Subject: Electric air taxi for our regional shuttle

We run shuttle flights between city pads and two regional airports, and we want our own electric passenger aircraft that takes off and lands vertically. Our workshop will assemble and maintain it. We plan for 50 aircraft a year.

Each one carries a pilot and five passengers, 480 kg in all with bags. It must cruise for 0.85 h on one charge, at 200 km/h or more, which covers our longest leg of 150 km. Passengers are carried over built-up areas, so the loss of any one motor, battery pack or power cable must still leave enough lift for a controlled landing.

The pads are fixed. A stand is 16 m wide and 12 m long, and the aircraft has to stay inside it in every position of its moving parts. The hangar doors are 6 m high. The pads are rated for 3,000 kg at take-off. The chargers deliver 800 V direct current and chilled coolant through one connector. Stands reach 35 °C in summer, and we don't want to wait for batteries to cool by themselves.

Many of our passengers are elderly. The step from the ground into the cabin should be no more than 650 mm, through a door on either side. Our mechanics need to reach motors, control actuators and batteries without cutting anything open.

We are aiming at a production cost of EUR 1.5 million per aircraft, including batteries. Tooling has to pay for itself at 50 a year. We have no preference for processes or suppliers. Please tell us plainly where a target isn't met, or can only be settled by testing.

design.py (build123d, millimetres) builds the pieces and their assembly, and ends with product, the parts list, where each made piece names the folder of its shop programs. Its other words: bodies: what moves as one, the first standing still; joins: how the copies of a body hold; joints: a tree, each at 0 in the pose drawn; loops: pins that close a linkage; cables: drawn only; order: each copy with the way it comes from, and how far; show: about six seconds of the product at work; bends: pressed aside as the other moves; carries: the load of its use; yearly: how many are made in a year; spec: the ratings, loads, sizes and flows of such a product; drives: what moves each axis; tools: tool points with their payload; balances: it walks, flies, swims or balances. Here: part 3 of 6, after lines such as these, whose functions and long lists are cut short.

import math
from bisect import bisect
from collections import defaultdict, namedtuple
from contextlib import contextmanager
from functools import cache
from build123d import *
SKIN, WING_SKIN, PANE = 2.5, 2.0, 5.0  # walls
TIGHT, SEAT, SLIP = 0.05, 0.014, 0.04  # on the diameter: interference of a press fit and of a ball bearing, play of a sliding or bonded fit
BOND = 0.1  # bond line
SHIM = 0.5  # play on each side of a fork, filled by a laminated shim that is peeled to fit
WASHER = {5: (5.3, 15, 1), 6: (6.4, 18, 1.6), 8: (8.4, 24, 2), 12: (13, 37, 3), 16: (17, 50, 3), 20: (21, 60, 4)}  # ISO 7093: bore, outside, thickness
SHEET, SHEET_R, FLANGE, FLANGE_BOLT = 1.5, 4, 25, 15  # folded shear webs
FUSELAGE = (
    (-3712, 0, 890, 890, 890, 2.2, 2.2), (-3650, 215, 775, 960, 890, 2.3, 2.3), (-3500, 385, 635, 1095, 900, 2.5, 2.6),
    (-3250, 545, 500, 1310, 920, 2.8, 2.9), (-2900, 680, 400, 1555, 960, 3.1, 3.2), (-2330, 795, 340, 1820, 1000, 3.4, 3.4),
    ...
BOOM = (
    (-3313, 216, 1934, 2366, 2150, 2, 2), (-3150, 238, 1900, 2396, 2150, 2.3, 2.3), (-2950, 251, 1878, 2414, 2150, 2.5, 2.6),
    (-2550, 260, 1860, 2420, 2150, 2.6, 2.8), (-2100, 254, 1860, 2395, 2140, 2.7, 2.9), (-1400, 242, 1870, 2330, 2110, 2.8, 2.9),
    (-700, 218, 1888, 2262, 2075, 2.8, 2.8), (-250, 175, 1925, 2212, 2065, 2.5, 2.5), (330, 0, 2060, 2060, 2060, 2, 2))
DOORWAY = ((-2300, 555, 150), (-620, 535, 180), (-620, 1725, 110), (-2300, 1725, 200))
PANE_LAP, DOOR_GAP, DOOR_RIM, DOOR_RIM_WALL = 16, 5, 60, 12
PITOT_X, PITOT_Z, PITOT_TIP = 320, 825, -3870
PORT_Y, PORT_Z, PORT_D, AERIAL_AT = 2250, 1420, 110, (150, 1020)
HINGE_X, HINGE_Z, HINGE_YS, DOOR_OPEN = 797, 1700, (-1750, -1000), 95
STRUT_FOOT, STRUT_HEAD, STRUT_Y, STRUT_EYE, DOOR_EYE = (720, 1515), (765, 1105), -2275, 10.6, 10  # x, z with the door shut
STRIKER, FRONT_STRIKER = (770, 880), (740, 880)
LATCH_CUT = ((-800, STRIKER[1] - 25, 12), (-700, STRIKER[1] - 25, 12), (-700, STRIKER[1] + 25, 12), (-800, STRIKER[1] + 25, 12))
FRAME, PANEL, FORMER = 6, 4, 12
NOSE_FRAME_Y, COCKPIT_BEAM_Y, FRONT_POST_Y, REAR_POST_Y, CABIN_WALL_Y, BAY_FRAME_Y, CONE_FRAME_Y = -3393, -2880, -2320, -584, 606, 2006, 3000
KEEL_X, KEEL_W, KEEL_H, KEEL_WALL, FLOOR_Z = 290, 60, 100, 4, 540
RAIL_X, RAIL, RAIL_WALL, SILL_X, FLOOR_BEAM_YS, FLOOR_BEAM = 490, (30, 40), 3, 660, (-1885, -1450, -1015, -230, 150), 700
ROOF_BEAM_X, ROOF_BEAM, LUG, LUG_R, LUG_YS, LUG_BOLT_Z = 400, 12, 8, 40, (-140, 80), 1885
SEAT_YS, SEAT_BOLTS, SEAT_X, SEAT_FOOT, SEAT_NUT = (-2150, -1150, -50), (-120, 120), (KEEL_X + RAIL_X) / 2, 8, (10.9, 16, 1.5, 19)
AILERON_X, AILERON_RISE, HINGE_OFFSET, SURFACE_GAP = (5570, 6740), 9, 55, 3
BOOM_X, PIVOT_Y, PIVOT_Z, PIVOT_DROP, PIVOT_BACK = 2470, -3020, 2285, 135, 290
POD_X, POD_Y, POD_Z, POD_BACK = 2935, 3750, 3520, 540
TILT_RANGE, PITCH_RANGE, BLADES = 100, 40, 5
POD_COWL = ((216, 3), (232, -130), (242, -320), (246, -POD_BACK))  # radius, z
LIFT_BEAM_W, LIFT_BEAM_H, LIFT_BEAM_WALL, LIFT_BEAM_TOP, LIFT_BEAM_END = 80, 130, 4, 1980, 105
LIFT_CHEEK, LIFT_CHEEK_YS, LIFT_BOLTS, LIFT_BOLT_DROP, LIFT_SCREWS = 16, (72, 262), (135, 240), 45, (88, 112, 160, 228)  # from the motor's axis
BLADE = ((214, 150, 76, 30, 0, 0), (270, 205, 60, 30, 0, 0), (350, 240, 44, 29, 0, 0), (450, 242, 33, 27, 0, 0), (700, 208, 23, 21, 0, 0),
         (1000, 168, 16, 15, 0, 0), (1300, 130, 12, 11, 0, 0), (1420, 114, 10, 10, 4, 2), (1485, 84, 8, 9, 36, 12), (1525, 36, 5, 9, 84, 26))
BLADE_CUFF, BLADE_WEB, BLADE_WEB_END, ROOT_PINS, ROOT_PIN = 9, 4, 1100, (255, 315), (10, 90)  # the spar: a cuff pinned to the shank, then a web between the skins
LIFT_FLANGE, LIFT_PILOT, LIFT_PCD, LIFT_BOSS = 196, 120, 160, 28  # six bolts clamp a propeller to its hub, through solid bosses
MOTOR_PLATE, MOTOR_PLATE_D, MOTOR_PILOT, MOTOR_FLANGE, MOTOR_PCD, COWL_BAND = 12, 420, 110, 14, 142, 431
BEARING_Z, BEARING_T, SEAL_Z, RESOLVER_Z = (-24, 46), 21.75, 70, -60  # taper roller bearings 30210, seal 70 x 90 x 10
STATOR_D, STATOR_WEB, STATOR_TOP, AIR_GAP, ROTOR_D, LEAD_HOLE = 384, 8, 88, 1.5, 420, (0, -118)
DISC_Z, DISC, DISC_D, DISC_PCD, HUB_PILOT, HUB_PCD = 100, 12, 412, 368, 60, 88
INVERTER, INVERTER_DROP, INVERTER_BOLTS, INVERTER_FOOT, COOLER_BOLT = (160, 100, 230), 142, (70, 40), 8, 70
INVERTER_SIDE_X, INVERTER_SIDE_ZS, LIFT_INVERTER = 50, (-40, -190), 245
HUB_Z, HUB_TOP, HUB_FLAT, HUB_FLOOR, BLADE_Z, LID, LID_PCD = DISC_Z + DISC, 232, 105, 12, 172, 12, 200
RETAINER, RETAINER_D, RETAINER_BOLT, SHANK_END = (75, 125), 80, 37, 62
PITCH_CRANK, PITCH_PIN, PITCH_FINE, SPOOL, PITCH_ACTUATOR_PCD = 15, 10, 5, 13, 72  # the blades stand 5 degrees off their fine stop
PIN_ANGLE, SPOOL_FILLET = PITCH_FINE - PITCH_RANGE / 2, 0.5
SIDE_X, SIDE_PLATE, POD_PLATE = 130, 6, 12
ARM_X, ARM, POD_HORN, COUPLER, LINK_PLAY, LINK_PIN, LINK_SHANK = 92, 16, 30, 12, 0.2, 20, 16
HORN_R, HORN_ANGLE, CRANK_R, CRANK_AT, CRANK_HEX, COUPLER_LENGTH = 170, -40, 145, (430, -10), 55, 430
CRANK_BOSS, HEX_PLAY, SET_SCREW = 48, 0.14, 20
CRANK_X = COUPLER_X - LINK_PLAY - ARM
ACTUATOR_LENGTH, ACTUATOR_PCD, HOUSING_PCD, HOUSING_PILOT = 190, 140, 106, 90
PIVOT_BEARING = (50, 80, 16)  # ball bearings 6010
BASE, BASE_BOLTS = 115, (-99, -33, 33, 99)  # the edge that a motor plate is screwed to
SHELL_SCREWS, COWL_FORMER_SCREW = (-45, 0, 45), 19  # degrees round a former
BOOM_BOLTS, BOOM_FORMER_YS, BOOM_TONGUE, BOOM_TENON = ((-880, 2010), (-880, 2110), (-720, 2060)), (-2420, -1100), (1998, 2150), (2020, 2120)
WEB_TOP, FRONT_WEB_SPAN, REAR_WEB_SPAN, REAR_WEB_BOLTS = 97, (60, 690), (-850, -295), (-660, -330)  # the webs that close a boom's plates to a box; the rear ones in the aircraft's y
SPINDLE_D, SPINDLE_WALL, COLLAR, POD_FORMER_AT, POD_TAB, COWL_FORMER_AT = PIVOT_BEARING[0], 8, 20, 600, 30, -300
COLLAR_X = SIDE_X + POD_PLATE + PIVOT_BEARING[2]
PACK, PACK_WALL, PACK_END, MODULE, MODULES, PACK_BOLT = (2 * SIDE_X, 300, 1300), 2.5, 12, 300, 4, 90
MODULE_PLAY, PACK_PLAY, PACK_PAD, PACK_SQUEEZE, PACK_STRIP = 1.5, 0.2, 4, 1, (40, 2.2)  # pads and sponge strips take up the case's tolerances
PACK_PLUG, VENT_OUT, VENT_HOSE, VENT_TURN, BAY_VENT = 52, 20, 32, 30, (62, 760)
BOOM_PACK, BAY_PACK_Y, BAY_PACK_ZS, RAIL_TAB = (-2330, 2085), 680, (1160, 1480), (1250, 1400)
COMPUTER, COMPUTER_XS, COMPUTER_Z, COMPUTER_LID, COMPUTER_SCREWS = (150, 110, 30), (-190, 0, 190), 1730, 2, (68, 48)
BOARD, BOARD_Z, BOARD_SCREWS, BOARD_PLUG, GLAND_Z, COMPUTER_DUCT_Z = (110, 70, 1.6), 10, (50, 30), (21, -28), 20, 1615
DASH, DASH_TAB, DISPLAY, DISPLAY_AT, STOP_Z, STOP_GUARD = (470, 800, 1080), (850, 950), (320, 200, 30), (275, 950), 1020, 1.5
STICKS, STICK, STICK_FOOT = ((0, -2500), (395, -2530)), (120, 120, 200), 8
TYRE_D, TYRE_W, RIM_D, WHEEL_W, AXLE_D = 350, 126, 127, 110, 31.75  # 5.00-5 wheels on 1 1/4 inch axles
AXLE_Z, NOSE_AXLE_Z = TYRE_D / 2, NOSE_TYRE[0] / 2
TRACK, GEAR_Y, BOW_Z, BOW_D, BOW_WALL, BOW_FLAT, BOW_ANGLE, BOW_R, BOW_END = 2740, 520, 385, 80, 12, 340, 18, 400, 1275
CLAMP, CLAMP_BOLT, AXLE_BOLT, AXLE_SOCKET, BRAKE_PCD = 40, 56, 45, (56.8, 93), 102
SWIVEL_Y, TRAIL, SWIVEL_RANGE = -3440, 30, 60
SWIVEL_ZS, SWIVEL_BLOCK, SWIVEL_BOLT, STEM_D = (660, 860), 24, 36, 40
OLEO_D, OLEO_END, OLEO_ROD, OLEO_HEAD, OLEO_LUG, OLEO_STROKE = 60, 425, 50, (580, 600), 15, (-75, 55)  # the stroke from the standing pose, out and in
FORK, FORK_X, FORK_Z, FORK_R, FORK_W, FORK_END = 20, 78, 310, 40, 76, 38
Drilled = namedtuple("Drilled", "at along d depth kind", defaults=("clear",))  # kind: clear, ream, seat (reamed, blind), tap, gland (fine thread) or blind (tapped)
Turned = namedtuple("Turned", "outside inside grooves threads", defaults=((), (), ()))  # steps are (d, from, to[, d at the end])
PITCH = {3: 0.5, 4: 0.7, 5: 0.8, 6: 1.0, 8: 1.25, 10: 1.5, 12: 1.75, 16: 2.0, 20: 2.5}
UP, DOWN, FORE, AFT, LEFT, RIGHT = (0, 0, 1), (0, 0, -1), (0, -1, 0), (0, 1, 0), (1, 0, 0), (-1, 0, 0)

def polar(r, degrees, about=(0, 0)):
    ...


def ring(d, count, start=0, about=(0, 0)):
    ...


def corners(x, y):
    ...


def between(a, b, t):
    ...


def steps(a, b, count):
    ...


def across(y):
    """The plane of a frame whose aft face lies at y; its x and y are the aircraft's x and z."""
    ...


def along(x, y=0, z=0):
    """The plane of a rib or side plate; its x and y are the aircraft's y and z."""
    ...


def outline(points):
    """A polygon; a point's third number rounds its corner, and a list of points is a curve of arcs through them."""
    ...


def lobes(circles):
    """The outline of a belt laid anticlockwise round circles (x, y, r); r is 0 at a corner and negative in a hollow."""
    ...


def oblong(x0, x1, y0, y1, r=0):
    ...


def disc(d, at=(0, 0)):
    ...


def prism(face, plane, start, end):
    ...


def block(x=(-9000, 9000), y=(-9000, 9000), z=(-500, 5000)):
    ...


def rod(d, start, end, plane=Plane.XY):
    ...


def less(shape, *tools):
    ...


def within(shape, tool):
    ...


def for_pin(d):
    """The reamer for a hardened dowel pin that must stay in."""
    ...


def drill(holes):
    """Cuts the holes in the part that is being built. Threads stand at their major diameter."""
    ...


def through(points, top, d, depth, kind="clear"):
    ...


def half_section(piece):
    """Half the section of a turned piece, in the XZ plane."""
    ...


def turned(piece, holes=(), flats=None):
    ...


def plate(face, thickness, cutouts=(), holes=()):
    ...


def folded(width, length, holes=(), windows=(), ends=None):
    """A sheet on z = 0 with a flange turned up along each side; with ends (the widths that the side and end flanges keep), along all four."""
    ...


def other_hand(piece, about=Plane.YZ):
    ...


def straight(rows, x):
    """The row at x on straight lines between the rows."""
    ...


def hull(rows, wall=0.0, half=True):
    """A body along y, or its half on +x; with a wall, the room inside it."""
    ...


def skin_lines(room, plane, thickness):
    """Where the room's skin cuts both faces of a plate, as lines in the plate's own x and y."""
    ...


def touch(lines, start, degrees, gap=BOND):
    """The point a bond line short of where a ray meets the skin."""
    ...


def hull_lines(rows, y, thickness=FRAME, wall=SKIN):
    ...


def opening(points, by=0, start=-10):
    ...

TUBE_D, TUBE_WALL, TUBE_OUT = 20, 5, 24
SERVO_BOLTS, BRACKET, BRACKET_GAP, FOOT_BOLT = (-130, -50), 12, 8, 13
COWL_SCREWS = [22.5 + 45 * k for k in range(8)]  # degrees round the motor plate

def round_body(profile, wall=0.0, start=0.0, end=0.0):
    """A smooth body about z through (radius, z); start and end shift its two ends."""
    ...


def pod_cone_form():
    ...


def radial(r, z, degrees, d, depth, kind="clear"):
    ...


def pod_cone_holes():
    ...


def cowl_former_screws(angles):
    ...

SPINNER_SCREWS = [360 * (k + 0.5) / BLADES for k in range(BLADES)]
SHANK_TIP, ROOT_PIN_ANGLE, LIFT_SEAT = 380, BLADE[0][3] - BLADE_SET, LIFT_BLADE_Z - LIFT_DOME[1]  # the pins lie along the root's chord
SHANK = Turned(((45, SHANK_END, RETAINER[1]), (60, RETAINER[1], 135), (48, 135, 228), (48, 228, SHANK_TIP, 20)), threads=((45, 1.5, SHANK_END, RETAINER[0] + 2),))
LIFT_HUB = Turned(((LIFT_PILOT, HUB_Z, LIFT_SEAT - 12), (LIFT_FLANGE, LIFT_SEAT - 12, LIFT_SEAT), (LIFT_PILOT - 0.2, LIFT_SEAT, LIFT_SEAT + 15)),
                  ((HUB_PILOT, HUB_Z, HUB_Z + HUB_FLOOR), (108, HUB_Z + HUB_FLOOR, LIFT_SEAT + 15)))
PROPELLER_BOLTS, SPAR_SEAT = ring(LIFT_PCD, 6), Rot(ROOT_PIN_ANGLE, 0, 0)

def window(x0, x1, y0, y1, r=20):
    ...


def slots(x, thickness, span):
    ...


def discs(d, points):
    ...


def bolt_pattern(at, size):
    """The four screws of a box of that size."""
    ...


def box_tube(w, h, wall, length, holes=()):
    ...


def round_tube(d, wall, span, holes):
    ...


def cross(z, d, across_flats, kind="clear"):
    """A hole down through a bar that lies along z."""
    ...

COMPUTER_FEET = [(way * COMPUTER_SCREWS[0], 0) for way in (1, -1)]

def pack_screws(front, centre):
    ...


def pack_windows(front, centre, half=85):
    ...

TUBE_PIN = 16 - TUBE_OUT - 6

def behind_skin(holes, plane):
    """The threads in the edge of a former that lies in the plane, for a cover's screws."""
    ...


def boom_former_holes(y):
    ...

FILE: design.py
def make_boom_former(y):
    x, mid = SIDE_X + SIDE_PLATE + BOND, straight(BOOM, y)[4]
    arc, hollow = ([touch(hull_lines(BOOM, y, FORMER), (x + inset / 2, mid), a, inset) for a in steps(-80, 80, 25)] for inset in (BOND, 26))
    return plate(outline([(x, arc[0][1]), arc, (x, arc[-1][1])]), FORMER, [outline([(x + 13, hollow[0][1]), hollow, (x + 13, hollow[-1][1])])], boom_former_holes(y))


def drive_holes():
    """Both stations of a side plate take a bearing housing, and the crank's station the actuator too."""
    stations = ((0, 0), CRANK_AT)
    return [*discs(HOUSING_PILOT + 0.2, stations), *discs(6.6, [p for at in stations for p in ring(HOUSING_PCD, 4, 45, at)]), *discs(11, ring(ACTUATOR_PCD, 6, 0, CRANK_AT))]


def from_pivot(points):
    return [(y - PIVOT_Y, z - PIVOT_Z) for y, z in points]


BOOM_PLATE_HOLES = through(from_pivot(BOOM_BOLTS), SIDE_PLATE, 16, SIDE_PLATE, "ream")
FRONT_WEB_SCREWS = [(y, WEB_TOP - FLANGE_BOLT) for y in steps(FRONT_WEB_SPAN[0] + 25, FRONT_WEB_SPAN[1] - 40, 3)]
BOOM_WEBS = {True: (2 * (SIDE_X - BOND), FRONT_WEB_SPAN, [y for y, _ in FRONT_WEB_SCREWS]), False: (2 * (SIDE_X - SHIM - LUG - BOND), REAR_WEB_SPAN, REAR_WEB_BOLTS)}  # front, rear


def make_boom_side_plate():
    ((front, centre),), (_, top, last) = from_pivot([BOOM_PACK]), from_pivot(BOOM_BOLTS)
    rear, (start, end) = front + PACK[2], FRONT_WEB_SPAN
    face = lobes([(0, 0, 72), (*HORN, -20), (HORN[0] + 90, HORN[1] - 30, 20), (front, centre - 125, 20), (rear, centre - 125, 20), (last[0] + 5, last[1] - 45, 25), (last[0] + 5, top[1], 25),
                  (rear, centre + 125, 20), (front + 330, centre + 305, -150), (end, WEB_TOP - 20, 20), (start + 5, WEB_TOP - 20, 20)])
    windows = [outline([(120, 35, 15), (120, -30, 15), (310, -140, 15), (310, 35, 15)]), outline([(390, -140, 15), (640, -270, 15), (640, 35, 15), (555, 35, 15), (520, -115, 15)])]
    return plate(face, SIDE_PLATE, [*drive_holes(), *discs(6.6, pack_screws(front, centre) + FRONT_WEB_SCREWS), *pack_windows(front, centre), *windows], BOOM_PLATE_HOLES)


def boom_web_holes(front):
    width, span, screws = BOOM_WEBS[front]
    return [Drilled((way * width / 2, y - sum(span) / 2, FLANGE_BOLT), (-way, 0, 0), 6.6, SHEET) for way in (1, -1) for y in screws]


BOOM_WEB_WINDOWS = discs(110, [(0, y) for y in (-180, 0, 180)])


def make_boom_web(front):
    width, (start, end), _ = BOOM_WEBS[front]
    return folded(width, end - start, boom_web_holes(front), BOOM_WEB_WINDOWS)


def base_holes(x, y, thickness, d):
    return [Drilled((x, y + at, thickness / 2), LEFT, d, 15, "blind") for at in BASE_BOLTS]


POD_BASE, ARM_BASE, HORN = MOTOR_PLATE - POD_BACK, MOTOR_PLATE - PIVOT_BACK, polar(HORN_R, HORN_ANGLE)
POD_FORMER_SEAT, COWL_FORMER_SEAT = (Plane.XY.offset(-POD_BACK - at - FORMER) for at in (POD_FORMER_AT, COWL_FORMER_AT))
POD_PLATE_HOLES = base_holes(POD_BASE, 0, POD_PLATE, 6)
ARM_HOLES = [*base_holes(ARM_BASE, -PIVOT_DROP, ARM, 8), *through([(0, 0)], ARM, 20, ARM, "ream"), *through([HORN], ARM, LINK_SHANK, ARM, "ream")]
CRANK_HOLES = [*through([(CRANK_R, 0)], ARM, LINK_SHANK, ARM, "ream"), Drilled((0, CRANK_BOSS, ARM / 2), FORE, 8, CRANK_BOSS - CRANK_HEX / 2, "tap")]
COUPLER_HOLES = through([(0, 0), (COUPLER_LENGTH, 0)], COUPLER, LINK_PIN + 3, COUPLER, "ream")
POD_HORN_HOLES = [*through([HORN], POD_HORN, 36, POD_HORN - ARM), *through([HORN], POD_HORN, LINK_SHANK, POD_HORN, "ream"), Drilled((0, 45, POD_HORN / 2), FORE, for_pin(16), 110, "ream")]
HOUSING_HOLES = [Drilled((x, y, PIVOT_BEARING[2]), DOWN, 6, PIVOT_BEARING[2], "tap") for x, y in ring(HOUSING_PCD, 4, 45)]
COLLAR_HOLES = [cross(COLLAR / 2, for_pin(8), 64, "ream")]
PIVOT_HOUSING = Turned(((HOUSING_PILOT, -SIDE_PLATE, 0), (122, 0, PIVOT_BEARING[2])), ((72, -SIDE_PLATE, 0), (PIVOT_BEARING[1] - SEAT, 0, PIVOT_BEARING[2])))
PIVOT_REACH = SIDE_X + SIDE_PLATE + PIVOT_BEARING[2] - ARM_X - ARM
PIVOT_PIN = Turned(((20, -44, -ARM + 2), (19.97, -ARM + 2, 0), (PIVOT_BEARING[0] + SEAT, 0, PIVOT_REACH), (58, PIVOT_REACH, PIVOT_REACH + 8)), threads=((20, 2.5, -44, -ARM + 2),))
LINK_PIN_BODY = Turned(((LINK_SHANK, -36, -ARM + 2), (LINK_SHANK - 0.02, -ARM + 2, 0), (LINK_PIN - SLIP, 0, COUPLER + 2 * LINK_PLAY), (28, COUPLER + 2 * LINK_PLAY, COUPLER + 7)),
                       threads=((LINK_SHANK, PITCH[LINK_SHANK], -36, -ARM + 2),))
PIVOT_PIN_FLATS, LINK_PIN_FLATS = (50, PIVOT_REACH + 2, PIVOT_REACH + 8), (24, COUPLER + 2, COUPLER + 7)
SPINDLE_COLLAR = Turned(((64, 0, COLLAR),), ((SPINDLE_D + SLIP, 0, COLLAR),))


def make_pod_side_plate():
    end = POD_FORMER_AT
    face = outline([(POD_BASE, -BASE), (POD_BASE + 40, -BASE), (CRANK_AT[0] + 40, CRANK_AT[1] - 90, 60), (end, -POD_TAB - 15), (end, -POD_TAB), (end + FORMER, -POD_TAB), (end + FORMER, POD_TAB),
                    (end, POD_TAB), (end, POD_TAB + 15), (CRANK_AT[0] + 40, CRANK_AT[1] + 90, 60), (POD_BASE + 40, BASE), (POD_BASE, BASE)])
    windows = [window(POD_BASE + 45, -310, -82, 82, 30), window(-280, -90, -76, 70, 30), window(90, 325, -72, 60, 30)]
    return plate(face, POD_PLATE, [*drive_holes(), *windows], POD_PLATE_HOLES)


def pod_former_holes():
    return behind_skin(pod_cone_holes(), POD_FORMER_SEAT)


def make_pod_former():
    r = round(touch(skin_lines(pod_cone_form().room, POD_FORMER_SEAT, FORMER), (0, 0), 1)[0], 1)
    hollow = disc(2 * r - 52).cut(*(oblong(*sorted((way * (SIDE_X - 14), way * 300)), -POD_TAB - 22, POD_TAB + 22, 10) for way in (1, -1))).face()
    return plate(disc(2 * r), FORMER, [*slots(SIDE_X, POD_PLATE, (-POD_TAB, POD_TAB)), hollow], pod_former_holes())


def cowl_former_holes():
    return behind_skin(cowl_former_screws((COWL_FORMER_SCREW, -COWL_FORMER_SCREW)), COWL_FORMER_SEAT)


def make_cowl_former():
    """Bonded to a pod's side plate, it takes a screw of each half of the cowl."""
    r, x = round(touch(skin_lines(round_body(POD_COWL, SKIN, -3, -1), COWL_FORMER_SEAT, FORMER), (0, 0), 1)[0], 1), SIDE_X + POD_PLATE + BOND
    arc = [polar(r, a) for a in (-COWL_FORMER_SCREW - 4, 0, COWL_FORMER_SCREW + 4)]
    return plate(outline([(x, arc[0][1]), arc, (x, arc[-1][1])]), FORMER, [window(x + 10, r - 36, -78, 78, 15)], cowl_former_holes())


def make_tilt_arm():
    low, high = -PIVOT_DROP - BASE, -PIVOT_DROP + BASE
    face = lobes([(ARM_BASE, low, 0), (ARM_BASE + 30, low, 0), (*HORN, 24), (0, 0, 42), (ARM_BASE + 30, high, 0), (ARM_BASE, high, 0)])
    return plate(face, ARM, [outline([(ARM_BASE + 42, low + 36, 16), (75, -115, 16), (-30, -45, 16), (ARM_BASE + 42, high - 28, 16)])], ARM_HOLES)


def make_tilt_crank():
    return plate(lobes([(0, 0, CRANK_BOSS), (CRANK_R, 0, 22)]), ARM, [outline(ring(CRANK_HEX / math.cos(math.pi / 6), 6))], CRANK_HOLES)


def make_tilt_coupler():
    return plate(lobes([(0, 0, 20), (COUPLER_LENGTH, 0, 20)]), COUPLER, holes=COUPLER_HOLES)


def make_pod_horn():
    return plate(lobes([(0, 0, 45), (*HORN, 24)]), POD_HORN, [disc(SPINDLE_D + SLIP)], POD_HORN_HOLES)


def make_pivot_housing():
    return turned(PIVOT_HOUSING, HOUSING_HOLES)


def make_pivot_pin():
    return turned(PIVOT_PIN, flats=PIVOT_PIN_FLATS)


def make_link_pin():
    return turned(LINK_PIN_BODY, flats=LINK_PIN_FLATS)


def make_spindle_collar():
    return turned(SPINDLE_COLLAR, COLLAR_HOLES)


# ---- Motor and hub; all -----------------------------------------------------------------------------------
MOTOR_SCREWS, HUB_SCREWS, DISC_SCREWS = ring(MOTOR_PCD, 6), ring(HUB_PCD, 6), ring(DISC_PCD, BLADES, 180 / BLADES)
LID_SCREWS, PITCH_SCREWS, LID_DUCT = ring(LID_PCD, BLADES, 180 / BLADES), ring(PITCH_ACTUATOR_PCD, 4, 45), polar(67, 180 / BLADES)
ARM_SCREWS, POD_SCREWS = ([(way * x, y) for way in (1, -1) for y in BASE_BOLTS] for x in (ARM_X + ARM / 2, SIDE_X + POD_PLATE / 2))
INVERTER_SCREWS = [(x, y - INVERTER_DROP) for x, y in corners(*INVERTER_BOLTS)]
LIFT_PLATE_SCREWS = [(way * (LIFT_BEAM_W + LIFT_CHEEK) / 2, -y) for way in (1, -1) for y in LIFT_SCREWS]
LIFT_LEAD = polar(-LEAD_HOLE[1], -30)
LIFT_INVERTER_SCREWS = [(way * INVERTER_SIDE_X, z - LIFT_INVERTER) for way in (1, -1) for z in INVERTER_SIDE_ZS]
SHAFT_SEAT, SHAFT_SHOULDER, SHAFT_FLANGE, SHAFT_END = BEARING_Z[0] - 20, BEARING_Z[1] + BEARING_T, DISC_Z - MOTOR_FLANGE, RESOLVER_Z - 15
JOURNAL, SEAL_D, RING_PIN_ANGLE = 50.03, 70, 18
HUB_PINS, RING_PINS = ring(HUB_PCD, 2, 30), ring(DISC_PCD, 2, RING_PIN_ANGLE)  # the disc is bored for the shaft's pilot, and two dowels in it centre the magnet ring
MOTOR_HOUSING = Turned(((MOTOR_PILOT, SHAFT_END, 0), (170, 0, MOTOR_FLANGE), (MOTOR_PILOT, MOTOR_FLANGE, SEAL_Z + 11)),
                       ((94 + SLIP, SHAFT_END, RESOLVER_Z), (90 - TIGHT, RESOLVER_Z, BEARING_Z[0]), (78, *BEARING_Z), (90 - TIGHT, BEARING_Z[1], SEAL_Z + 11)))
MOTOR_SHAFT = Turned(((40 - SLIP, SHAFT_END, RESOLVER_Z), (50, RESOLVER_Z, SHAFT_SEAT), (50, SHAFT_SEAT, SHAFT_SEAT + 2, JOURNAL), (JOURNAL, SHAFT_SEAT + 2, SHAFT_SHOULDER),
                      (SEAL_D, SHAFT_SHOULDER, SHAFT_FLANGE), (108, SHAFT_FLANGE, DISC_Z), (HUB_PILOT - SLIP, DISC_Z, HUB_Z + 6)),
                     ((24, SHAFT_END, HUB_Z + 6),), threads=((50, 1.5, RESOLVER_Z, SHAFT_SEAT),))
PITCH_HUB = Turned(((236, HUB_Z, HUB_TOP),), ((HUB_PILOT, HUB_Z, HUB_Z + HUB_FLOOR), (2 * RETAINER[0], HUB_Z + HUB_FLOOR, HUB_TOP)))
PITCH_SPOOL = Turned(((2 * SHANK_END - 4, -SPOOL, SPOOL),), ((10.5, -SPOOL, SPOOL),), ((88, -PITCH_PIN / 2 - 0.05, PITCH_PIN / 2 + 0.05),))
MOTOR_HOUSING_HOLES = through(MOTOR_SCREWS, MOTOR_FLANGE, 11, MOTOR_FLANGE)
MOTOR_SHAFT_HOLES = through(HUB_SCREWS, DISC_Z, 10, MOTOR_FLANGE, "tap")
LIFT_PLATE_HOLES = through(MOTOR_SCREWS, MOTOR_PLATE, 10, MOTOR_PLATE, "tap")
MOTOR_PLATE_HOLES = [*LIFT_PLATE_HOLES, *through(INVERTER_SCREWS, MOTOR_PLATE, 6, MOTOR_PLATE, "tap"), *(radial(MOTOR_PLATE_D / 2, MOTOR_PLATE / 2, a, 5, 12, "blind") for a in COWL_SCREWS)]
DISC_HOLES = [*(radial(DISC_D / 2, DISC / 2, a, 5, 12, "blind") for a in SPINNER_SCREWS), *through(HUB_PINS, DISC, for_pin(10), DISC, "ream"),
              *through(RING_PINS, DISC, for_pin(8), DISC, "ream")]
HUB_FLOOR_HOLES = [*through(HUB_SCREWS, HUB_Z + HUB_FLOOR, 11, HUB_FLOOR), *(Drilled((x, y, HUB_Z), UP, 10.1, HUB_FLOOR) for x, y in HUB_PINS)]
LIFT_HUB_HOLES = HUB_FLOOR_HOLES + through(PROPELLER_BOLTS, LIFT_SEAT, 8, 12, "tap")
BLADE_ANGLES = [360 * k / BLADES for k in range(BLADES)]
PITCH_HUB_HOLES = [*HUB_FLOOR_HOLES, *through(LID_SCREWS, HUB_TOP, 8, 15, "blind"),
                   *(Drilled((*polar(y, a + 90, polar(HUB_FLAT, a)), BLADE_Z + z), (*polar(-1, a), 0), 10, 18, "blind") for a in BLADE_ANGLES for y, z in corners(RETAINER_BOLT, RETAINER_BOLT))]
PITCH_PIN_START, PITCH_PIN_LENGTH = 46, 30


def shank_holes(hand):
    """The seat of the pitch pin, and the two cross pins' holes."""
    way = polar(1, hand * (BLADE[0][3] - PIN_ANGLE))
    d, start, end, tip = SHANK.outside[-1]
    pins = [(r, round(between(d, tip, (r - start) / (end - start)) / 2 + 1)) for r in ROOT_PINS]
    return [Drilled((PITCH_CRANK, 0, SHANK_END), UP, for_pin(PITCH_PIN), PITCH_PIN_START + PITCH_PIN_LENGTH - SHANK_END + 1, "seat"),
            *(Drilled((-half * way[0], -half * way[1], r), (*way, 0), for_pin(ROOT_PIN[0]), 2 * half, "ream") for r, half in pins)]


def make_motor_plate():
    windows = [window(-85, 85, 95, 175, 35), *(window(*sorted((way * 152, way * 192)), -55, 55, 18) for way in (1, -1))]
    return plate(disc(MOTOR_PLATE_D), MOTOR_PLATE, [disc(MOTOR_PILOT + 0.3), disc(40, LEAD_HOLE), *windows, *discs(9, ARM_SCREWS), *discs(6.6, POD_SCREWS)], MOTOR_PLATE_HOLES)


def make_lift_motor_plate():
    """The motor's leads pass under the magnet ring below the plate, and rise through the bite in its edge."""
    x, end = LIFT_INVERTER_SCREWS[1]
    face = lobes([(0, 0, 100), (-x, end, 15), (x, end, 15)])
    cutouts = [disc(MOTOR_PILOT + 0.3), disc(56, LIFT_LEAD), *discs(9, LIFT_PLATE_SCREWS), *discs(6.6, LIFT_INVERTER_SCREWS), window(-28, 28, end + 20, -125)]
    return plate(face, MOTOR_PLATE, cutouts, LIFT_PLATE_HOLES)


def make_motor_housing():
    return turned(MOTOR_HOUSING, MOTOR_HOUSING_HOLES)


def make_motor_shaft():
    return turned(MOTOR_SHAFT, MOTOR_SHAFT_HOLES)


def make_rotor_disc(bore=HUB_PILOT):
    return plate(disc(DISC_D), DISC, [disc(bore), *discs(11, HUB_SCREWS), *discs(9, DISC_SCREWS), *discs(72, ring(272, 2 * BLADES))], DISC_HOLES)


def make_pitch_hub():
    with BuildPart() as hub:
        revolve(half_section(PITCH_HUB), Axis.Z)
        for angle in BLADE_ANGLES:
            flat = Plane((*polar(HUB_FLAT, angle), BLADE_Z), z_dir=(*polar(1, angle), 0))
            with BuildSketch(flat):
                Circle(200)
            extrude(amount=30, mode=Mode.SUBTRACT)
            with BuildSketch(flat):
                Circle(RETAINER_D / 2)
            extrude(amount=-45, mode=Mode.SUBTRACT)
        drill(PITCH_HUB_HOLES)
    return hub.part


def make_hub_lid():
    return plate(outline([(*p, 20) for p in ring(LID_PCD + 34, BLADES, 180 / BLADES)]), LID, [disc(22), disc(12, LID_DUCT), *discs(9, LID_SCREWS + PITCH_SCREWS)])


def make_pitch_spool():
    with BuildPart() as spool:
        add(turned(PITCH_SPOOL))
        fillet(spool.edges().filter_by(GeomType.CIRCLE).filter_by(lambda edge: math.isclose(2 * edge.radius, PITCH_SPOOL.grooves[0][0])), SPOOL_FILLET)
    return spool.part

def make_blade_shank(hand):
    return turned(SHANK, shank_holes(hand))


def make_lift_hub():
    return turned(LIFT_HUB, LIFT_HUB_HOLES)


def make_hub_cap():
    return plate(disc(LIFT_FLANGE), PANEL, discs(9, PROPELLER_BOLTS))


# ---- Battery pack and flight computer; all ----------------------------------------------------------------
PACK_ROOM = [size - 2 * (PACK_WALL + PACK_PLAY) for size in PACK[:2]]
MODULE_SIZE, STACK = [size - 2 * (PACK_WALL + MODULE_PLAY) for size in PACK[:2]], PACK_END + PACK_PAD
PACK_CLOSERS = [Drilled((0, way * PACK[1] / 2, z), (0, -way, 0), 5.5, PACK_WALL) for z in (PACK_END / 2, PACK[2] - PACK_END / 2) for way in (1, -1)]
PACK_CASE_HOLES = [Drilled((way * PACK[0] / 2, y, z), (-way, 0, 0), 6.6, PACK_WALL) for way in (1, -1) for z, y in pack_screws(0, 0)] + PACK_CLOSERS
PACK_END_HOLES = [*(Drilled((way * PACK_ROOM[0] / 2, y, PACK_END / 2), (-way, 0, 0), 6, 14, "blind") for way in (1, -1) for y in (PACK_BOLT, -PACK_BOLT)),
                  *(Drilled((0, way * PACK_ROOM[1] / 2, PACK_END / 2), (0, -way, 0), 5, 11, "blind") for way in (1, -1))]
PACK_END_FLOOR, PACK_END_POCKETS = 3, [Rot(0, 0, turn) * pocket for turn in (0, 180) for pocket in (window(40, 105, -137, 137, 12), window(-33, 33, 40, 128, 12))]
COMPUTER_POCKETS = (((COMPUTER[0] - 24, COMPUTER[1] - 20), BOARD_Z), ((2 * BOARD_SCREWS[0] - 12, BOARD[1] + 6), 3))  # size, floor
COMPUTER_HOLES = [*through(corners(*COMPUTER_SCREWS), COMPUTER[2], 4, 10, "blind"), *through(corners(*BOARD_SCREWS), BOARD_Z, 3, 6, "blind"),
                  *(Drilled((x, y, 0), UP, 5, 8, "blind") for x, y in COMPUTER_FEET), Drilled((BOARD_PLUG[0], -COMPUTER[1] / 2, GLAND_Z), AFT, 12, 10, "gland")]


def make_pack_case():
    return box_tube(PACK[0], PACK[1], PACK_WALL, PACK[2], PACK_CASE_HOLES)


def pack_end_blank():
    w, h = PACK_ROOM
    return plate(oblong(-w / 2, w / 2, -h / 2, h / 2, PACK_WALL + 0.5), PACK_END, [disc(PACK_PLUG)])


def make_pack_end_plate():
    with BuildPart() as end:
        add(pack_end_blank())
        with BuildSketch(Plane.XY.offset(PACK_END_FLOOR)):
            add(PACK_END_POCKETS)
        extrude(amount=PACK_END, mode=Mode.SUBTRACT)
        drill(PACK_END_HOLES)
    return end.part


def make_pack_insulator():
    """A silicone pad under each end plate: it seals the case and presses the modules' connectors together."""
    w, h = (size - 2 * PACK_WALL for size in PACK[:2])
    return plate(oblong(-w / 2, w / 2, -h / 2, h / 2, PACK_WALL), PACK_PAD + PACK_SQUEEZE, [disc(PACK_PLUG - 2)])


def make_computer_case():
    with BuildPart() as case:
        with BuildSketch():
            RectangleRounded(*COMPUTER[:2], 6)
        extrude(amount=COMPUTER[2])
        for size, floor in COMPUTER_POCKETS:
            with BuildSketch(Plane.XY.offset(floor)):
                RectangleRounded(*size, 7)
            extrude(amount=COMPUTER[2], mode=Mode.SUBTRACT)
        drill(COMPUTER_HOLES)
    return case.part


def make_computer_lid():
    return plate(oblong(-COMPUTER[0] / 2, COMPUTER[0] / 2, -COMPUTER[1] / 2, COMPUTER[1] / 2, 6), COMPUTER_LID, discs(4.5, corners(*COMPUTER_SCREWS)))


def make_flight_control_board():
    return plate(oblong(-BOARD[0] / 2, BOARD[0] / 2, -BOARD[1] / 2, BOARD[1] / 2), BOARD[2], discs(3.2, corners(*BOARD_SCREWS)))


# ---- Landing gear ---------------------------------------------------------------------------------------------------
BOW_LEG = BOW_R * math.tan(math.radians(BOW_ANGLE / 2))
BOW_KNEES = (BOW_FLAT + BOW_LEG, BOW_FLAT + BOW_LEG + (BOW_Z - AXLE_Z) / math.tan(math.radians(BOW_ANGLE)))
BOW_HOLES = [hole for way in (1, -1) for hole in (Drilled((way * (BOW_END - AXLE_BOLT), -BOW_D / 2, AXLE_Z), AFT, 12.5, BOW_D),
                                                  Drilled((way * KEEL_X, 0, BOW_Z + BOW_D / 2), DOWN, 16.5, BOW_WALL + 2))]
CLAMP_H, CLAMP_GAP = FLOOR_Z - KEEL_H - BOW_Z, 0.5
SADDLE_HOLES, CAP_HOLES = ([Drilled((way * CLAMP_BOLT, CLAMP_H, CLAMP / 2), FORE, d, CLAMP_H, kind) for way in (1, -1)] for d, kind in ((12, "tap"), (13, "clear")))
SADDLE_HOLES.append(Drilled((0, CLAMP_H, CLAMP / 2), FORE, for_pin(16), CLAMP_H - BOW_D / 2 + 2, "ream"))  # its pin takes the brakes' torque
WHEEL_SEAT = TRACK / 2 - WHEEL_W / 2 - BOW_END


def wheel_end(seat):
    """The journal of a 5.00-5 wheel, and the relief and thread for its KM6 nut."""
    end = seat + WHEEL_W + 0.1
    return ((AXLE_D - SLIP, seat, end), (30, end, end + 11)), ((27.6, end, end + 2.6),), (30, 1.5, end + 11, end + 1)


MAIN_AXLE = Turned(((AXLE_SOCKET[0] - 0.1, -2 * AXLE_BOLT, 0), (120, 0, 8), (45, 8, WHEEL_SEAT), *wheel_end(WHEEL_SEAT)[0]), (), wheel_end(WHEEL_SEAT)[1], wheel_end(WHEEL_SEAT)[2:])
NOSE_SEAT = FORK_X - WHEEL_W / 2
NOSE_AXLE = Turned(((20, -FORK - 28, -FORK + 2), (19.97, -FORK + 2, 0), (45, 0, NOSE_SEAT), *wheel_end(NOSE_SEAT)[0]), (), wheel_end(NOSE_SEAT)[1],
                   ((20, 2.5, -FORK - 28, -FORK + 2), wheel_end(NOSE_SEAT)[2]))
BRAKE_SCREWS = ring(BRAKE_PCD, 4, 45)
MAIN_AXLE_HOLES = [*through(BRAKE_SCREWS, 8, 9, 8), Drilled((MAIN_AXLE.outside[0][0] / 2, 0, -AXLE_BOLT), RIGHT, 12.5, MAIN_AXLE.outside[0][0])]
NOSE_AXLE_FLATS, STEM_PIN_Z = (41, 0, 12), FORK_Z + FORK + 18
NOSE_STEM = (STEM_D - 0.06, 7.97, (FORK_Z, FORK_Z + FORK + 80))  # diameter, wall, ends; it plugs into the strut's piston
NOSE_STEM_HOLES = [Drilled((STEM_D / 2, 0, STEM_PIN_Z), RIGHT, for_pin(8), STEM_D, "ream")]
FORK_HOLES = [Drilled((0, 0, FORK_Z + FORK), DOWN, STEM_D, FORK), Drilled((-FORK_X - FORK, TRAIL, NOSE_AXLE_Z), LEFT, 20, FORK, "ream")]
SWIVEL_BACK = NOSE_FRAME_Y - FRAME - SWIVEL_Y
SWIVEL_HOLES = [Drilled((way * SWIVEL_BOLT, SWIVEL_BACK, SWIVEL_BLOCK / 2), FORE, 10, 22, "blind") for way in (1, -1)]


def make_gear_bow():
    half = [(BOW_KNEES[0], BOW_Z), (BOW_KNEES[1], AXLE_Z), (BOW_END, AXLE_Z)]
    with BuildPart() as bow:
        with BuildLine(Plane.XZ):
            FilletPolyline([(-x, z) for x, z in half[::-1]] + half, radius=BOW_R)
        with BuildSketch(along(-BOW_END, 0, AXLE_Z)):
            Circle(BOW_D / 2)
            Circle(BOW_D / 2 - BOW_WALL, mode=Mode.SUBTRACT)
        sweep()
        drill([*BOW_HOLES, *(Drilled((way * BOW_END, 0, AXLE_Z), (-way, 0, 0), *AXLE_SOCKET) for way in (1, -1))])
    return bow.part


def make_bow_clamp(holes):
    face = oblong(-CLAMP_BOLT - 18, CLAMP_BOLT + 18, CLAMP_GAP, CLAMP_H, 3).cut(disc(BOW_D)).face()
    return plate(face, CLAMP, holes=holes)


def make_main_axle():
    return turned(MAIN_AXLE, MAIN_AXLE_HOLES)


def make_nose_axle():
    return turned(NOSE_AXLE, flats=NOSE_AXLE_FLATS)


def make_nose_stem():
    return round_tube(*NOSE_STEM, NOSE_STEM_HOLES)


def make_nose_fork():
    x, z = -FORK_X - FORK / 2, FORK_Z + FORK / 2
    with BuildPart() as fork:
        with BuildLine(across(TRAIL / 2)):
            FilletPolyline((FORK_END, z), (x, z), (x, NOSE_AXLE_Z - FORK_END), radius=FORK_R)
        with BuildSketch(along(FORK_END, TRAIL / 2, z)):
            Rectangle(FORK_W, FORK)
        sweep()
        drill(FORK_HOLES)
    return fork.part


def make_swivel_block():
    return plate(lobes([(0, 0, 40), (SWIVEL_BOLT + 14, 10, 0), (SWIVEL_BOLT + 14, SWIVEL_BACK, 0), (-SWIVEL_BOLT - 14, SWIVEL_BACK, 0), (-SWIVEL_BOLT - 14, 10, 0)]),
                 SWIVEL_BLOCK, [disc(OLEO_D + SLIP)], SWIVEL_HOLES)


# ---- Bought parts, to their outer sizes -----------------------------------------------------------------------------
HEAD = {3: 5.5, 4: 7, 5: 8.5, 6: 10, 8: 13, 10: 16, 12: 18, 16: 24, 20: 30}
NUT = {6: (10, 5.2, 7), 8: (13, 6.8, 9.2), 12: (18, 10.8, 14.4), 16: (24, 14.8, 19.6), 20: (30, 18, 24)}  # across flats, hexagon, whole height
FITTED = {20: (ROOF_BEAM + SHIM + LUG, 52), 16: (SIDE_PLATE + SHIM + LUG, 40), 12: (LIFT_BEAM_W + 2 * (SHIM + FRAME), 114)}  # grip and length of the bolts in reamed lugs


def spun(points, holes=()):
    with BuildPart() as part:
        revolve(Plane.XZ * outline(points), Axis.Z)
        if holes:
            drill(holes)
    return part.part


def sleeve(bore, outside, start, end):
    return spun([(bore / 2, start), (outside / 2, start), (outside / 2, end), (bore / 2, end)])


def socket_screw(d, length, head, socket):
    with BuildPart() as screw:
        add(spun([(0, -length), (d / 2, -length), (d / 2, 0), *head, (0, head[-1][1])]))
        with BuildSketch(Plane.XY.offset(head[-1][1])):
            RegularPolygon(socket / 2, 6, major_radius=False)
        extrude(amount=-0.55 * head[-1][1], mode=Mode.SUBTRACT)
    return screw.part


def make_cap_screw(d, length):
    return socket_screw(d, length, [(HEAD[d] / 2, 0), (HEAD[d] / 2, d)], 0.8 * d)


def make_hex_bolt(d, length, grip=0):
    """With a grip, its shank is plain and ground to a little beyond it."""
    shank = [(d / 2, -grip - 1), (d / 2 - 0.01, -grip - 1), (d / 2 - 0.01, 0)] if grip else [(d / 2, 0)]
    with BuildPart() as bolt:
        add(spun([(0, -length), (d / 2, -length), *shank, (0, 0)]))
        with BuildSketch():
            RegularPolygon(HEAD[d] / 2, 6, major_radius=False)
        extrude(amount=round(0.635 * d, 1))
    return bolt.part


def make_button_screw(length):
    return socket_screw(5, length, [(4.75, 0), (3.9, 1.6), (2, 2.75)], 3)


def make_set_screw():
    with BuildPart() as screw:
        add(spun([(0, -SET_SCREW), (2.75, -SET_SCREW), (4, 1.25 - SET_SCREW), (4, 0), (0, 0)]))
        with BuildSketch():
            RegularPolygon(2, 6, major_radius=False)
        extrude(amount=-5, mode=Mode.SUBTRACT)
    return screw.part


def make_nut(d):
    flats, hexagon, high = NUT[d]
    with BuildPart() as nut:
        with BuildSketch():
            RegularPolygon(flats / 2, 6, major_radius=False)
        extrude(amount=hexagon)
        Cylinder(0.47 * flats, high, align=(Align.CENTER, Align.CENTER, Align.MIN))
        Cylinder(d / 2, 3 * high, mode=Mode.SUBTRACT)
    return nut.part


def make_washer(d):
    return sleeve(*WASHER[d][:2], 0, WASHER[d][2])


def make_shim(d):
    return sleeve(*WASHER[d][:2], 0, SHIM)


def make_shaft_nut(d, outside, high):
    with BuildPart() as nut:
        add(sleeve(d, outside, 0, high))
        with PolarLocations(outside / 2, 4):
            Box(5, 6, 3 * high, mode=Mode.SUBTRACT)
    return nut.part


def make_dowel(d, length):
    return spun([(0, 0), (0.4 * d, 0), (d / 2, 0.1 * d), (d / 2, length - 0.1 * d), (0.4 * d, length), (0, length)])


def make_rivet_nut(d, size, neck):
    body, head, high, length = size
    return spun([(d / 2, -length), (body / 2, -length), (body / 2, 0), (head / 2, 0), (head / 2, high), (d / 2 + 0.3, high), (d / 2 + 0.3, -neck), (d / 2, -neck)])


def make_grommet(hole, wall):
    r, bore, rim = hole / 2, hole / 2 - 2.5, hole / 2 + min(hole / 12, 2.5)
    return spun([(bore, -2), (rim, -2), (rim, 0), (r, 0), (r, wall), (rim, wall), (rim, wall + 2), (bore, wall + 2)])


def make_taper_outer_ring():
    return sleeve(76, 90, 0, 17)


def make_taper_inner_ring():
    return sleeve(50, 75.96, 1.75, BEARING_T)


def make_pivot_outer_ring():
    bore, outside, wide = PIVOT_BEARING
    return spun([(bore / 2 + 5.02, 1), (35, 1), (35, 0), (outside / 2, 0), (outside / 2, wide), (35, wide), (35, wide - 1), (bore / 2 + 5.02, wide - 1)])


def sector(r, degrees):
    return outline([(0, 0), [polar(r, a) for a in (90 - degrees, 90, 90 + degrees)]])


def make_nose_strut():
    """The cylinder. A lug on the piston runs in its pocket, which ends stroke and swivel; gas, oil and centring cam are not drawn."""
    low, high = SWIVEL_ZS[0], SWIVEL_ZS[1] + SWIVEL_BLOCK
    with BuildPart() as cylinder:
        add([rod(OLEO_D + 6, OLEO_END, low), rod(OLEO_D, low, high), rod(50, high, high + 13)])
        add(rod(OLEO_ROD + 0.06, OLEO_END, OLEO_HEAD[1] + OLEO_STROKE[1]), mode=Mode.SUBTRACT)
        add(prism(sector(OLEO_D / 2, SWIVEL_RANGE + OLEO_LUG), Plane.XY, *(z + stroke for z, stroke in zip(OLEO_HEAD, OLEO_STROKE))), mode=Mode.SUBTRACT)
    return cylinder.part


def make_nose_piston():
    low = FORK_Z + FORK
    with BuildPart() as piston:
        add([rod(OLEO_D, low, 2 * STEM_PIN_Z - low), rod(OLEO_ROD, low, OLEO_HEAD[1]), prism(sector(OLEO_D / 2 - 0.3, OLEO_LUG), Plane.XY, *OLEO_HEAD)])
        add(rod(STEM_D, low, NOSE_STEM[2][1] + 2), mode=Mode.SUBTRACT)
        drill([Drilled((OLEO_D / 2, 0, STEM_PIN_Z), RIGHT, 8.02, OLEO_D + 1)])
    return piston.part


def make_shaft_seal():
    return spun([(35, 3), (38, 3), (38, 8), (43, 8), (43, 0), (45, 0), (45, 10), (35, 10)])


def make_stator():
    r, low = STATOR_D / 2, MOTOR_FLANGE
    with BuildPart() as stator:
        add(spun([(MOTOR_PILOT / 2 + 0.05, low), (r, low), (r, STATOR_TOP), (r - 30, STATOR_TOP), (r - 30, low + STATOR_WEB), (MOTOR_PILOT / 2 + 0.05, low + STATOR_WEB)]))
        with PolarLocations(r, 36):
            Box(12, 4, 3 * STATOR_TOP, mode=Mode.SUBTRACT)
        drill([*through(MOTOR_SCREWS, low + STATOR_WEB, 11, STATOR_WEB), *through(ring(-2 * LEAD_HOLE[1], 6, 30), low + STATOR_WEB, 56, STATOR_WEB)])
    return stator.part


MAGNET_RING_HOLES = through(DISC_SCREWS, DISC_Z, 8, 10, "tap")
INVERTER_HOLES = [*(Drilled((way * COOLER_BOLT, 0, -INVERTER[2]), UP, 6, 12, "tap") for way in (1, -1)),
                  *(Drilled((way * INVERTER_SIDE_X, INVERTER[1] / 2, z), FORE, 6, 12, "tap") for way in (1, -1) for z in INVERTER_SIDE_ZS)]
TILT_ACTUATOR_HOLES = [Drilled((x, y, 0), UP, 10, 22, "tap") for x, y in ring(ACTUATOR_PCD, 6)]
PITCH_ACTUATOR_HOLES = [Drilled((x, y, 0), UP, 8, 16, "tap") for x, y in PITCH_SCREWS]
PITCH_ROD_HOLES = [Drilled((0, 0, 0), UP, 10, 16, "tap")]
SERVO_HOLES = [Drilled((x, -HINGE_OFFSET, way * FOOT_BOLT), AFT, 6, 14, "tap") for x in SERVO_BOLTS for way in (1, -1)]
COUPLING_FLAT, COUPLING_HOLES = 13, [Drilled((0, -TUBE_D / 2, TUBE_PIN), FORE, 6, 5, "tap")]
SEAT_FEET = [(x - SEAT_X, y) for x in (KEEL_X, RAIL_X) for y in SEAT_BOLTS]
BRAKE_HOLES = [Drilled((x, y, 8), UP, 8, 8, "tap") for x, y in BRAKE_SCREWS]


def box_holes(size):
    return [Drilled((x, y, 0), UP, 6, 14, "tap") for x, y in bolt_pattern((0, 0), size)]


def make_magnet_ring():
    bore, r = STATOR_D / 2 + AIR_GAP, ROTOR_D / 2
    rim = [p for z in (28, 78) for p in ((r, z), (r - 1.5, z), (r - 1.5, z + 4), (r, z + 4))]
    section = [(bore, 10), (r, 10), *rim, (r, DISC_Z), (DISC_PCD / 2 - 9, DISC_Z), (DISC_PCD / 2 - 9, DISC_Z - 10), (bore, DISC_Z - 10)]
    with BuildPart() as magnets:
        add(spun(section, MAGNET_RING_HOLES + through(RING_PINS[:1], DISC_Z, 8.02, 10)))
        with BuildSketch(Plane.XY.offset(DISC_Z)), Locations(RING_PINS[1]):  # the second dowel stands in a radial slot
            SlotOverall(10, 8.02, rotation=RING_PIN_ANGLE)
        extrude(amount=-10, mode=Mode.SUBTRACT)
    return magnets.part


def make_resolver_case():
    return spun([(0, -30), (47, -30), (47, 0), (26.2, 0), (26.2, -17), (0, -17)])


def make_inverter():
    with BuildPart() as inverter:
        with BuildSketch():
            RectangleRounded(*INVERTER[:2], 8)
        extrude(amount=-INVERTER[2])
        with Locations((0, 0, -INVERTER[2] / 2)), GridLocations(INVERTER[0], 14, 2, 3):
            Box(16, 7, INVERTER[2] - 50, mode=Mode.SUBTRACT)
        with BuildSketch(Plane.XY.offset(-INVERTER_FOOT)), GridLocations(*INVERTER[:2], 2, 2):
            RectangleRounded(40, 40, 8)
        extrude(amount=-INVERTER[2], mode=Mode.SUBTRACT)
        drill(INVERTER_HOLES + through(corners(*INVERTER_BOLTS), 0, 6.6, INVERTER_FOOT))
    return inverter.part


def make_cooler():
    with BuildPart() as cooler:
        Box(INVERTER[0], 56, 6, align=(Align.CENTER, Align.CENTER, Align.MIN))
        Box(120, 90, 60, align=(Align.CENTER, Align.CENTER, Align.MIN))
        with Locations((0, 0, 60)), GridLocations(10, 0, 11, 1):
            Box(5, 80, 30, mode=Mode.SUBTRACT)
        drill(through([(COOLER_BOLT, 0), (-COOLER_BOLT, 0)], 6, 6.6, 6))
    return cooler.part


def make_tilt_actuator():
    end = ACTUATOR_LENGTH
    return spun([(0, -5), (HOUSING_PILOT / 2, -5), (HOUSING_PILOT / 2, 0), (80, 0), (80, 34), (62, 40), (62, 95), (78, 102), (78, end - 6), (72, end),
                 (35.05, end), (35.05, end - 30), (0, end - 30)], TILT_ACTUATOR_HOLES)


def make_tilt_output():
    shoulder = SIDE_X + CRANK_X
    with BuildPart() as output:
        add(rod(70, ACTUATOR_LENGTH - 29.95, shoulder))
        with BuildSketch(Plane.XY.offset(shoulder)):
            RegularPolygon((CRANK_HEX - HEX_PLAY) / 2, 6, major_radius=False)
        extrude(amount=ARM)
        add(rod(PIVOT_BEARING[0], shoulder, SIDE_X + COLLAR_X))
    return output.part


def make_pitch_actuator():
    return spun([(10.03, 0), (46, 0), (46, 100), (38, 108), (38, 180), (0, 180), (0, 60), (10.03, 60)], PITCH_ACTUATOR_HOLES)


def make_pitch_rod():
    return spun([(0, 0), (10, 0), (10, 100), (0, 100)], PITCH_ROD_HOLES)


def make_blade_bearing_case():
    flange = RETAINER[1] - 1 - HUB_FLAT
    with BuildPart() as case:
        with BuildSketch(Plane.XY.offset(HUB_FLAT)):
            RectangleRounded(100, 100, 12)
        extrude(amount=flange)
        add(rod(RETAINER_D - SLIP, RETAINER[0] + 1, HUB_FLAT))
        add(spun([(0, 0), (30.03, 0), (30.03, 90), (34.03, 90), (34.03, 110), (30.03, 110), (30.03, 200), (0, 200)]), mode=Mode.SUBTRACT)
        drill(through(corners(RETAINER_BOLT, RETAINER_BOLT), HUB_FLAT + flange, 11, flange))
    return case.part


def make_blade_bearing_ring():
    return spun([(22.5, RETAINER[0]), (30, RETAINER[0]), (30, 90.03), (34, 90.03), (34, 109.97), (30, 109.97), (30, RETAINER[1]), (22.5, RETAINER[1])])


def make_servo():
    with BuildPart() as servo:
        add(prism(lobes([(0, 0, 24), (-HINGE_OFFSET, 22, 0), (-HINGE_OFFSET, -22, 0)]), Plane.YZ, SERVO_BOLTS[0] - 20, -TUBE_OUT - 6))
        add(rod(30.06, -TUBE_OUT - 26, 0, Plane.YZ), mode=Mode.SUBTRACT)
        drill(SERVO_HOLES)
    return servo.part


def make_servo_output():
    """A coupling sleeve; the screw through it and the torque tube is drawn out from below."""
    end = -SURFACE_GAP - 1
    with BuildPart() as output:
        add(spun([(0, -TUBE_OUT - 25.97), (15, -TUBE_OUT - 25.97), (15, end), (TUBE_D / 2 + 0.02, end), (TUBE_D / 2 + 0.02, -TUBE_OUT), (0, -TUBE_OUT)]))
        add(block((-20, 20), (COUPLING_FLAT, 20), (-TUBE_OUT, end)), mode=Mode.SUBTRACT)
        drill([Drilled((0, COUPLING_FLAT, TUBE_PIN), FORE, 6.1, COUPLING_FLAT), *COUPLING_HOLES])
    return output.part


def make_box(size):
    """A cased unit that stands on z = 0 and is screwed on from behind."""
    with BuildPart() as box:
        with BuildSketch():
            RectangleRounded(*size[:2], 10)
        extrude(amount=size[2])
        chamfer(box.edges().group_by(Axis.Z)[-1], 4)
        drill(box_holes(size))
    return box.part


def make_control_stick():
    with BuildPart() as stick:
        with BuildSketch():
            RectangleRounded(*STICK[:2], 10)
        extrude(amount=STICK_FOOT)
        with BuildSketch():
            RectangleRounded(76, 76, 20)
        extrude(amount=STICK[2])
        drill(through(bolt_pattern((0, 0), STICK), STICK_FOOT, 6.6, STICK_FOOT))
        add(spun([(0, STICK[2]), (30, STICK[2]), (10, STICK[2] + 40), (17, STICK[2] + 60), (19, STICK[2] + 130), (24, STICK[2] + 160), (14, STICK[2] + 175), (0, STICK[2] + 175)]))
    return stick.part


def make_pack_unit(length, plug=False):
    """Its pins enter the next unit: series and return bar, and the cold plate's feed and return. Gas from a failed cell leaves along the middle."""
    pins = [(d, Plane((way * 60, y, 0))) for d, y in ((24, 110), (16, -110)) for way in (1, -1)]
    with BuildPart() as unit:
        with BuildSketch():
            RectangleRounded(*MODULE_SIZE, 4)
        extrude(amount=length)
        add([rod(d + 0.6, 0, 13, plane) for d, plane in pins], mode=Mode.SUBTRACT)
        if plug:
            add(rod(PACK_PLUG - 2, length, length + STACK + 14))
        else:
            add([rod(d, length, length + 12, plane) for d, plane in pins])
            add(rod(40, 0, length), mode=Mode.SUBTRACT)
    return unit.part


def make_pack_strip():
    with BuildPart() as strip:
        add(block((-PACK_STRIP[0] / 2, PACK_STRIP[0] / 2), (-PACK_STRIP[1], 0), (STACK + 4, PACK[2] - STACK - 4)))
    return strip.part


def make_pack_vent():
    """A burst disc in a housing with a spigot for its hose."""
    spigot = Plane((0, 0, -VENT_OUT), z_dir=FORE)
    with BuildPart() as vent:
        add([rod(PACK_PLUG - BOND, 0, PACK_END), rod(64, -2 * VENT_OUT + 4, 0), rod(VENT_HOSE - 6, 0, 60, spigot)])
        add([rod(44, 1, PACK_END), rod(44, -2 * VENT_OUT + 7, 0), rod(VENT_HOSE - 10, 0, 60, spigot)], mode=Mode.SUBTRACT)
    return vent.part


def make_seat():
    cushion = outline([(-250, 190, 20), (200, 150, 40), (350, 800, 25), (270, 830, 35), (150, 270, 40), (-260, 290, 40)])
    bolster = outline([(-230, 195, 20), (195, 155, 40), (330, 740, 25), (215, 740, 35), (95, 320, 50), (-235, 325, 40)])
    headrest = outline([(285, 800), (335, 785), (400, 1020, 25), (310, 1050, 35), (262, 880, 25)])
    front, rear = SEAT_BOLTS[0] + 20, SEAT_BOLTS[1] - 20
    leg = oblong(front, rear, 0, 195).cut(window(front + 25, rear - 25, 30, 135, 30)).face()
    with BuildPart() as seat:
        add(prism(cushion, Plane.YZ, -175, 175))
        add([prism(bolster, Plane.YZ, 175, 230), prism(bolster, Plane.YZ, -230, -175), prism(headrest, Plane.YZ, -115, 115)])
        add([prism(window(x - 30, x + 30, 690, 710, 9), across(500), 0, 400) for x in (75, -75)], mode=Mode.SUBTRACT)  # for the harness
        for x in (KEEL_X - SEAT_X, RAIL_X - SEAT_X):
            add([prism(leg, Plane.YZ, x - 8, x + 8), prism(window(x - 15, x + 15, front - 45, rear + 45, 10), Plane.XY, 0, SEAT_FOOT)])
        add([rod(SEAT_NUT[1], SEAT_NUT[2] - PANEL, 0, Plane((x, y, 0))) for x, y in SEAT_FEET])  # they reach through the floor to the rivet nuts
        drill(through(SEAT_FEET, SEAT_FOOT, 8.5, SEAT_FOOT + PANEL))
    return seat.part


def make_stop_body():
    return spun([(0, -13), (11, -13), (11, 0), (14.75, 0), (14.75, 11), (9.05, 11), (9.05, 5), (0, 5)])


def make_stop_head():
    return spun([(0, 10), (9, 10), (9, 20), (20, 20), (20, 33), (12, 39), (0, 39)])


def make_stop_guard():
    return spun([(11.15, 0), (32, 0), (35, 44), (33, 44), (30, STOP_GUARD), (11.15, STOP_GUARD)])


def make_stop_nut():
    with BuildPart() as nut:
        add(sleeve(22, 29, -8, -2))
        with PolarLocations(14.5, 12):
            Cylinder(1.45, 20, mode=Mode.SUBTRACT)
    return nut.part


def make_stop_contacts():
    with BuildPart() as contacts:
        add([block((-14.75, 14.75), (-14.75, 14.75), (-19, -13)), block((-10, 10), (-19, 19), (-47, -19))])
    return contacts.part


def make_gland():
    with BuildPart() as gland:
        add(spun([(3.5, -8), (6, -8), (6, 5.5), (8.3, 5.5), (8.3, 17), (6, 22), (3.5, 22)]))
        with BuildSketch():
            RegularPolygon(7.5, 6, major_radius=False)
            Circle(3.5, mode=Mode.SUBTRACT)
        extrude(amount=3.5)
    return gland.part


def make_pitot():
    tip = NOSE_FRAME_Y - FRAME - PITOT_TIP
    return spun([(0, -10), (6, -10), (6, 0), (12, 0), (12, tip - 110), (9, tip - 10), (5, tip), (0, tip)])


def make_tip_lamp():
    return spun([(0, -12), (4.95, -12), (4.95, 0), (12, 0), (12, 5), (7, 10), (0, 10)])


def make_aerial():
    return spun([(0, -12), (5.95, -12), (5.95, 0), (22, 0), (22, 5), (15, 11), (0, 13)])


def make_charge_port():
    return other_hand(within(rod(PORT_D, 330, 500, along(0, PORT_Y, PORT_Z)), hull(FUSELAGE, -BOND)))


LATCH_X, LATCH_END, LATCH_STROKE = STRIKER[0] - 15, DOORWAY[1][0] - DOOR_GAP - 7, 22
LATCH_BOLT = ((STRIKER[0] - 10.5, STRIKER[0] - 4.5), (LATCH_END - 10, LATCH_END - 1), (STRIKER[1] + 10, STRIKER[1] + 50))
LATCH_INSET, LATCH_MIRROR = FRONT_STRIKER[0] - STRIKER[0], FRONT_POST_Y + REAR_POST_Y - FRAME


@cache
def make_latch_case(front=False):
    """The front latch mirrors the rear one and has no handles: a cable from the rear one works it."""
    x, y, z = LATCH_BOLT
    jaw = lobes([(*STRIKER, 4.5), (LATCH_X - 1, STRIKER[1] + 8, 0), (LATCH_X - 1, STRIKER[1] - 8, 0)])
    lever = outline([(LATCH_X + 1, -690), (LATCH_X - 32, -700, 8), (LATCH_X - 32, -795), (LATCH_X - 24, -795), (LATCH_X - 24, -715, 6), (LATCH_X + 1, -715)])
    body = less(block((LATCH_X, 900 if front else 800), (LATCH_CUT[0][0], LATCH_END), (STRIKER[1] - 30, STRIKER[1] + 55)), prism(jaw, across(LATCH_END + 1), 0, 26),
                block((x[0] - 0.05, x[1] + 0.05), (y[0] - 0.05, y[1] + 0.05), (z[0] - LATCH_STROKE, z[1])))
    with BuildPart() as case:
        if front:
            add(within(Pos(LATCH_INSET, LATCH_MIRROR, 0) * body.mirror(Plane.XZ), hull(FUSELAGE, DOOR_RIM_WALL + BOND)))
        else:
            add([body, within(opening(LATCH_CUT, -BOND, 790), hull(FUSELAGE, -BOND)), prism(lever, Plane.XY, STRIKER[1], STRIKER[1] + 22)])
    return case.part


def make_latch_bolt():
    with BuildPart() as bolt:
        add(block(*LATCH_BOLT))
    return bolt.part


def door_point(point):
    """Where a point (x, z) of the shut left door lies when it stands open."""
    r, angle = math.dist(point, (HINGE_X, HINGE_Z)), math.degrees(math.atan2(point[1] - HINGE_Z, point[0] - HINGE_X))
    return polar(r, angle + DOOR_OPEN, (HINGE_X, HINGE_Z))


STRUT_OPEN, STRUT_SHUT = math.dist(STRUT_FOOT, door_point(STRUT_HEAD)), math.dist(STRUT_FOOT, STRUT_HEAD)
STRUT_TUBE, STRUT_LENGTH, STRUT_STROKE = 377, 704, 300
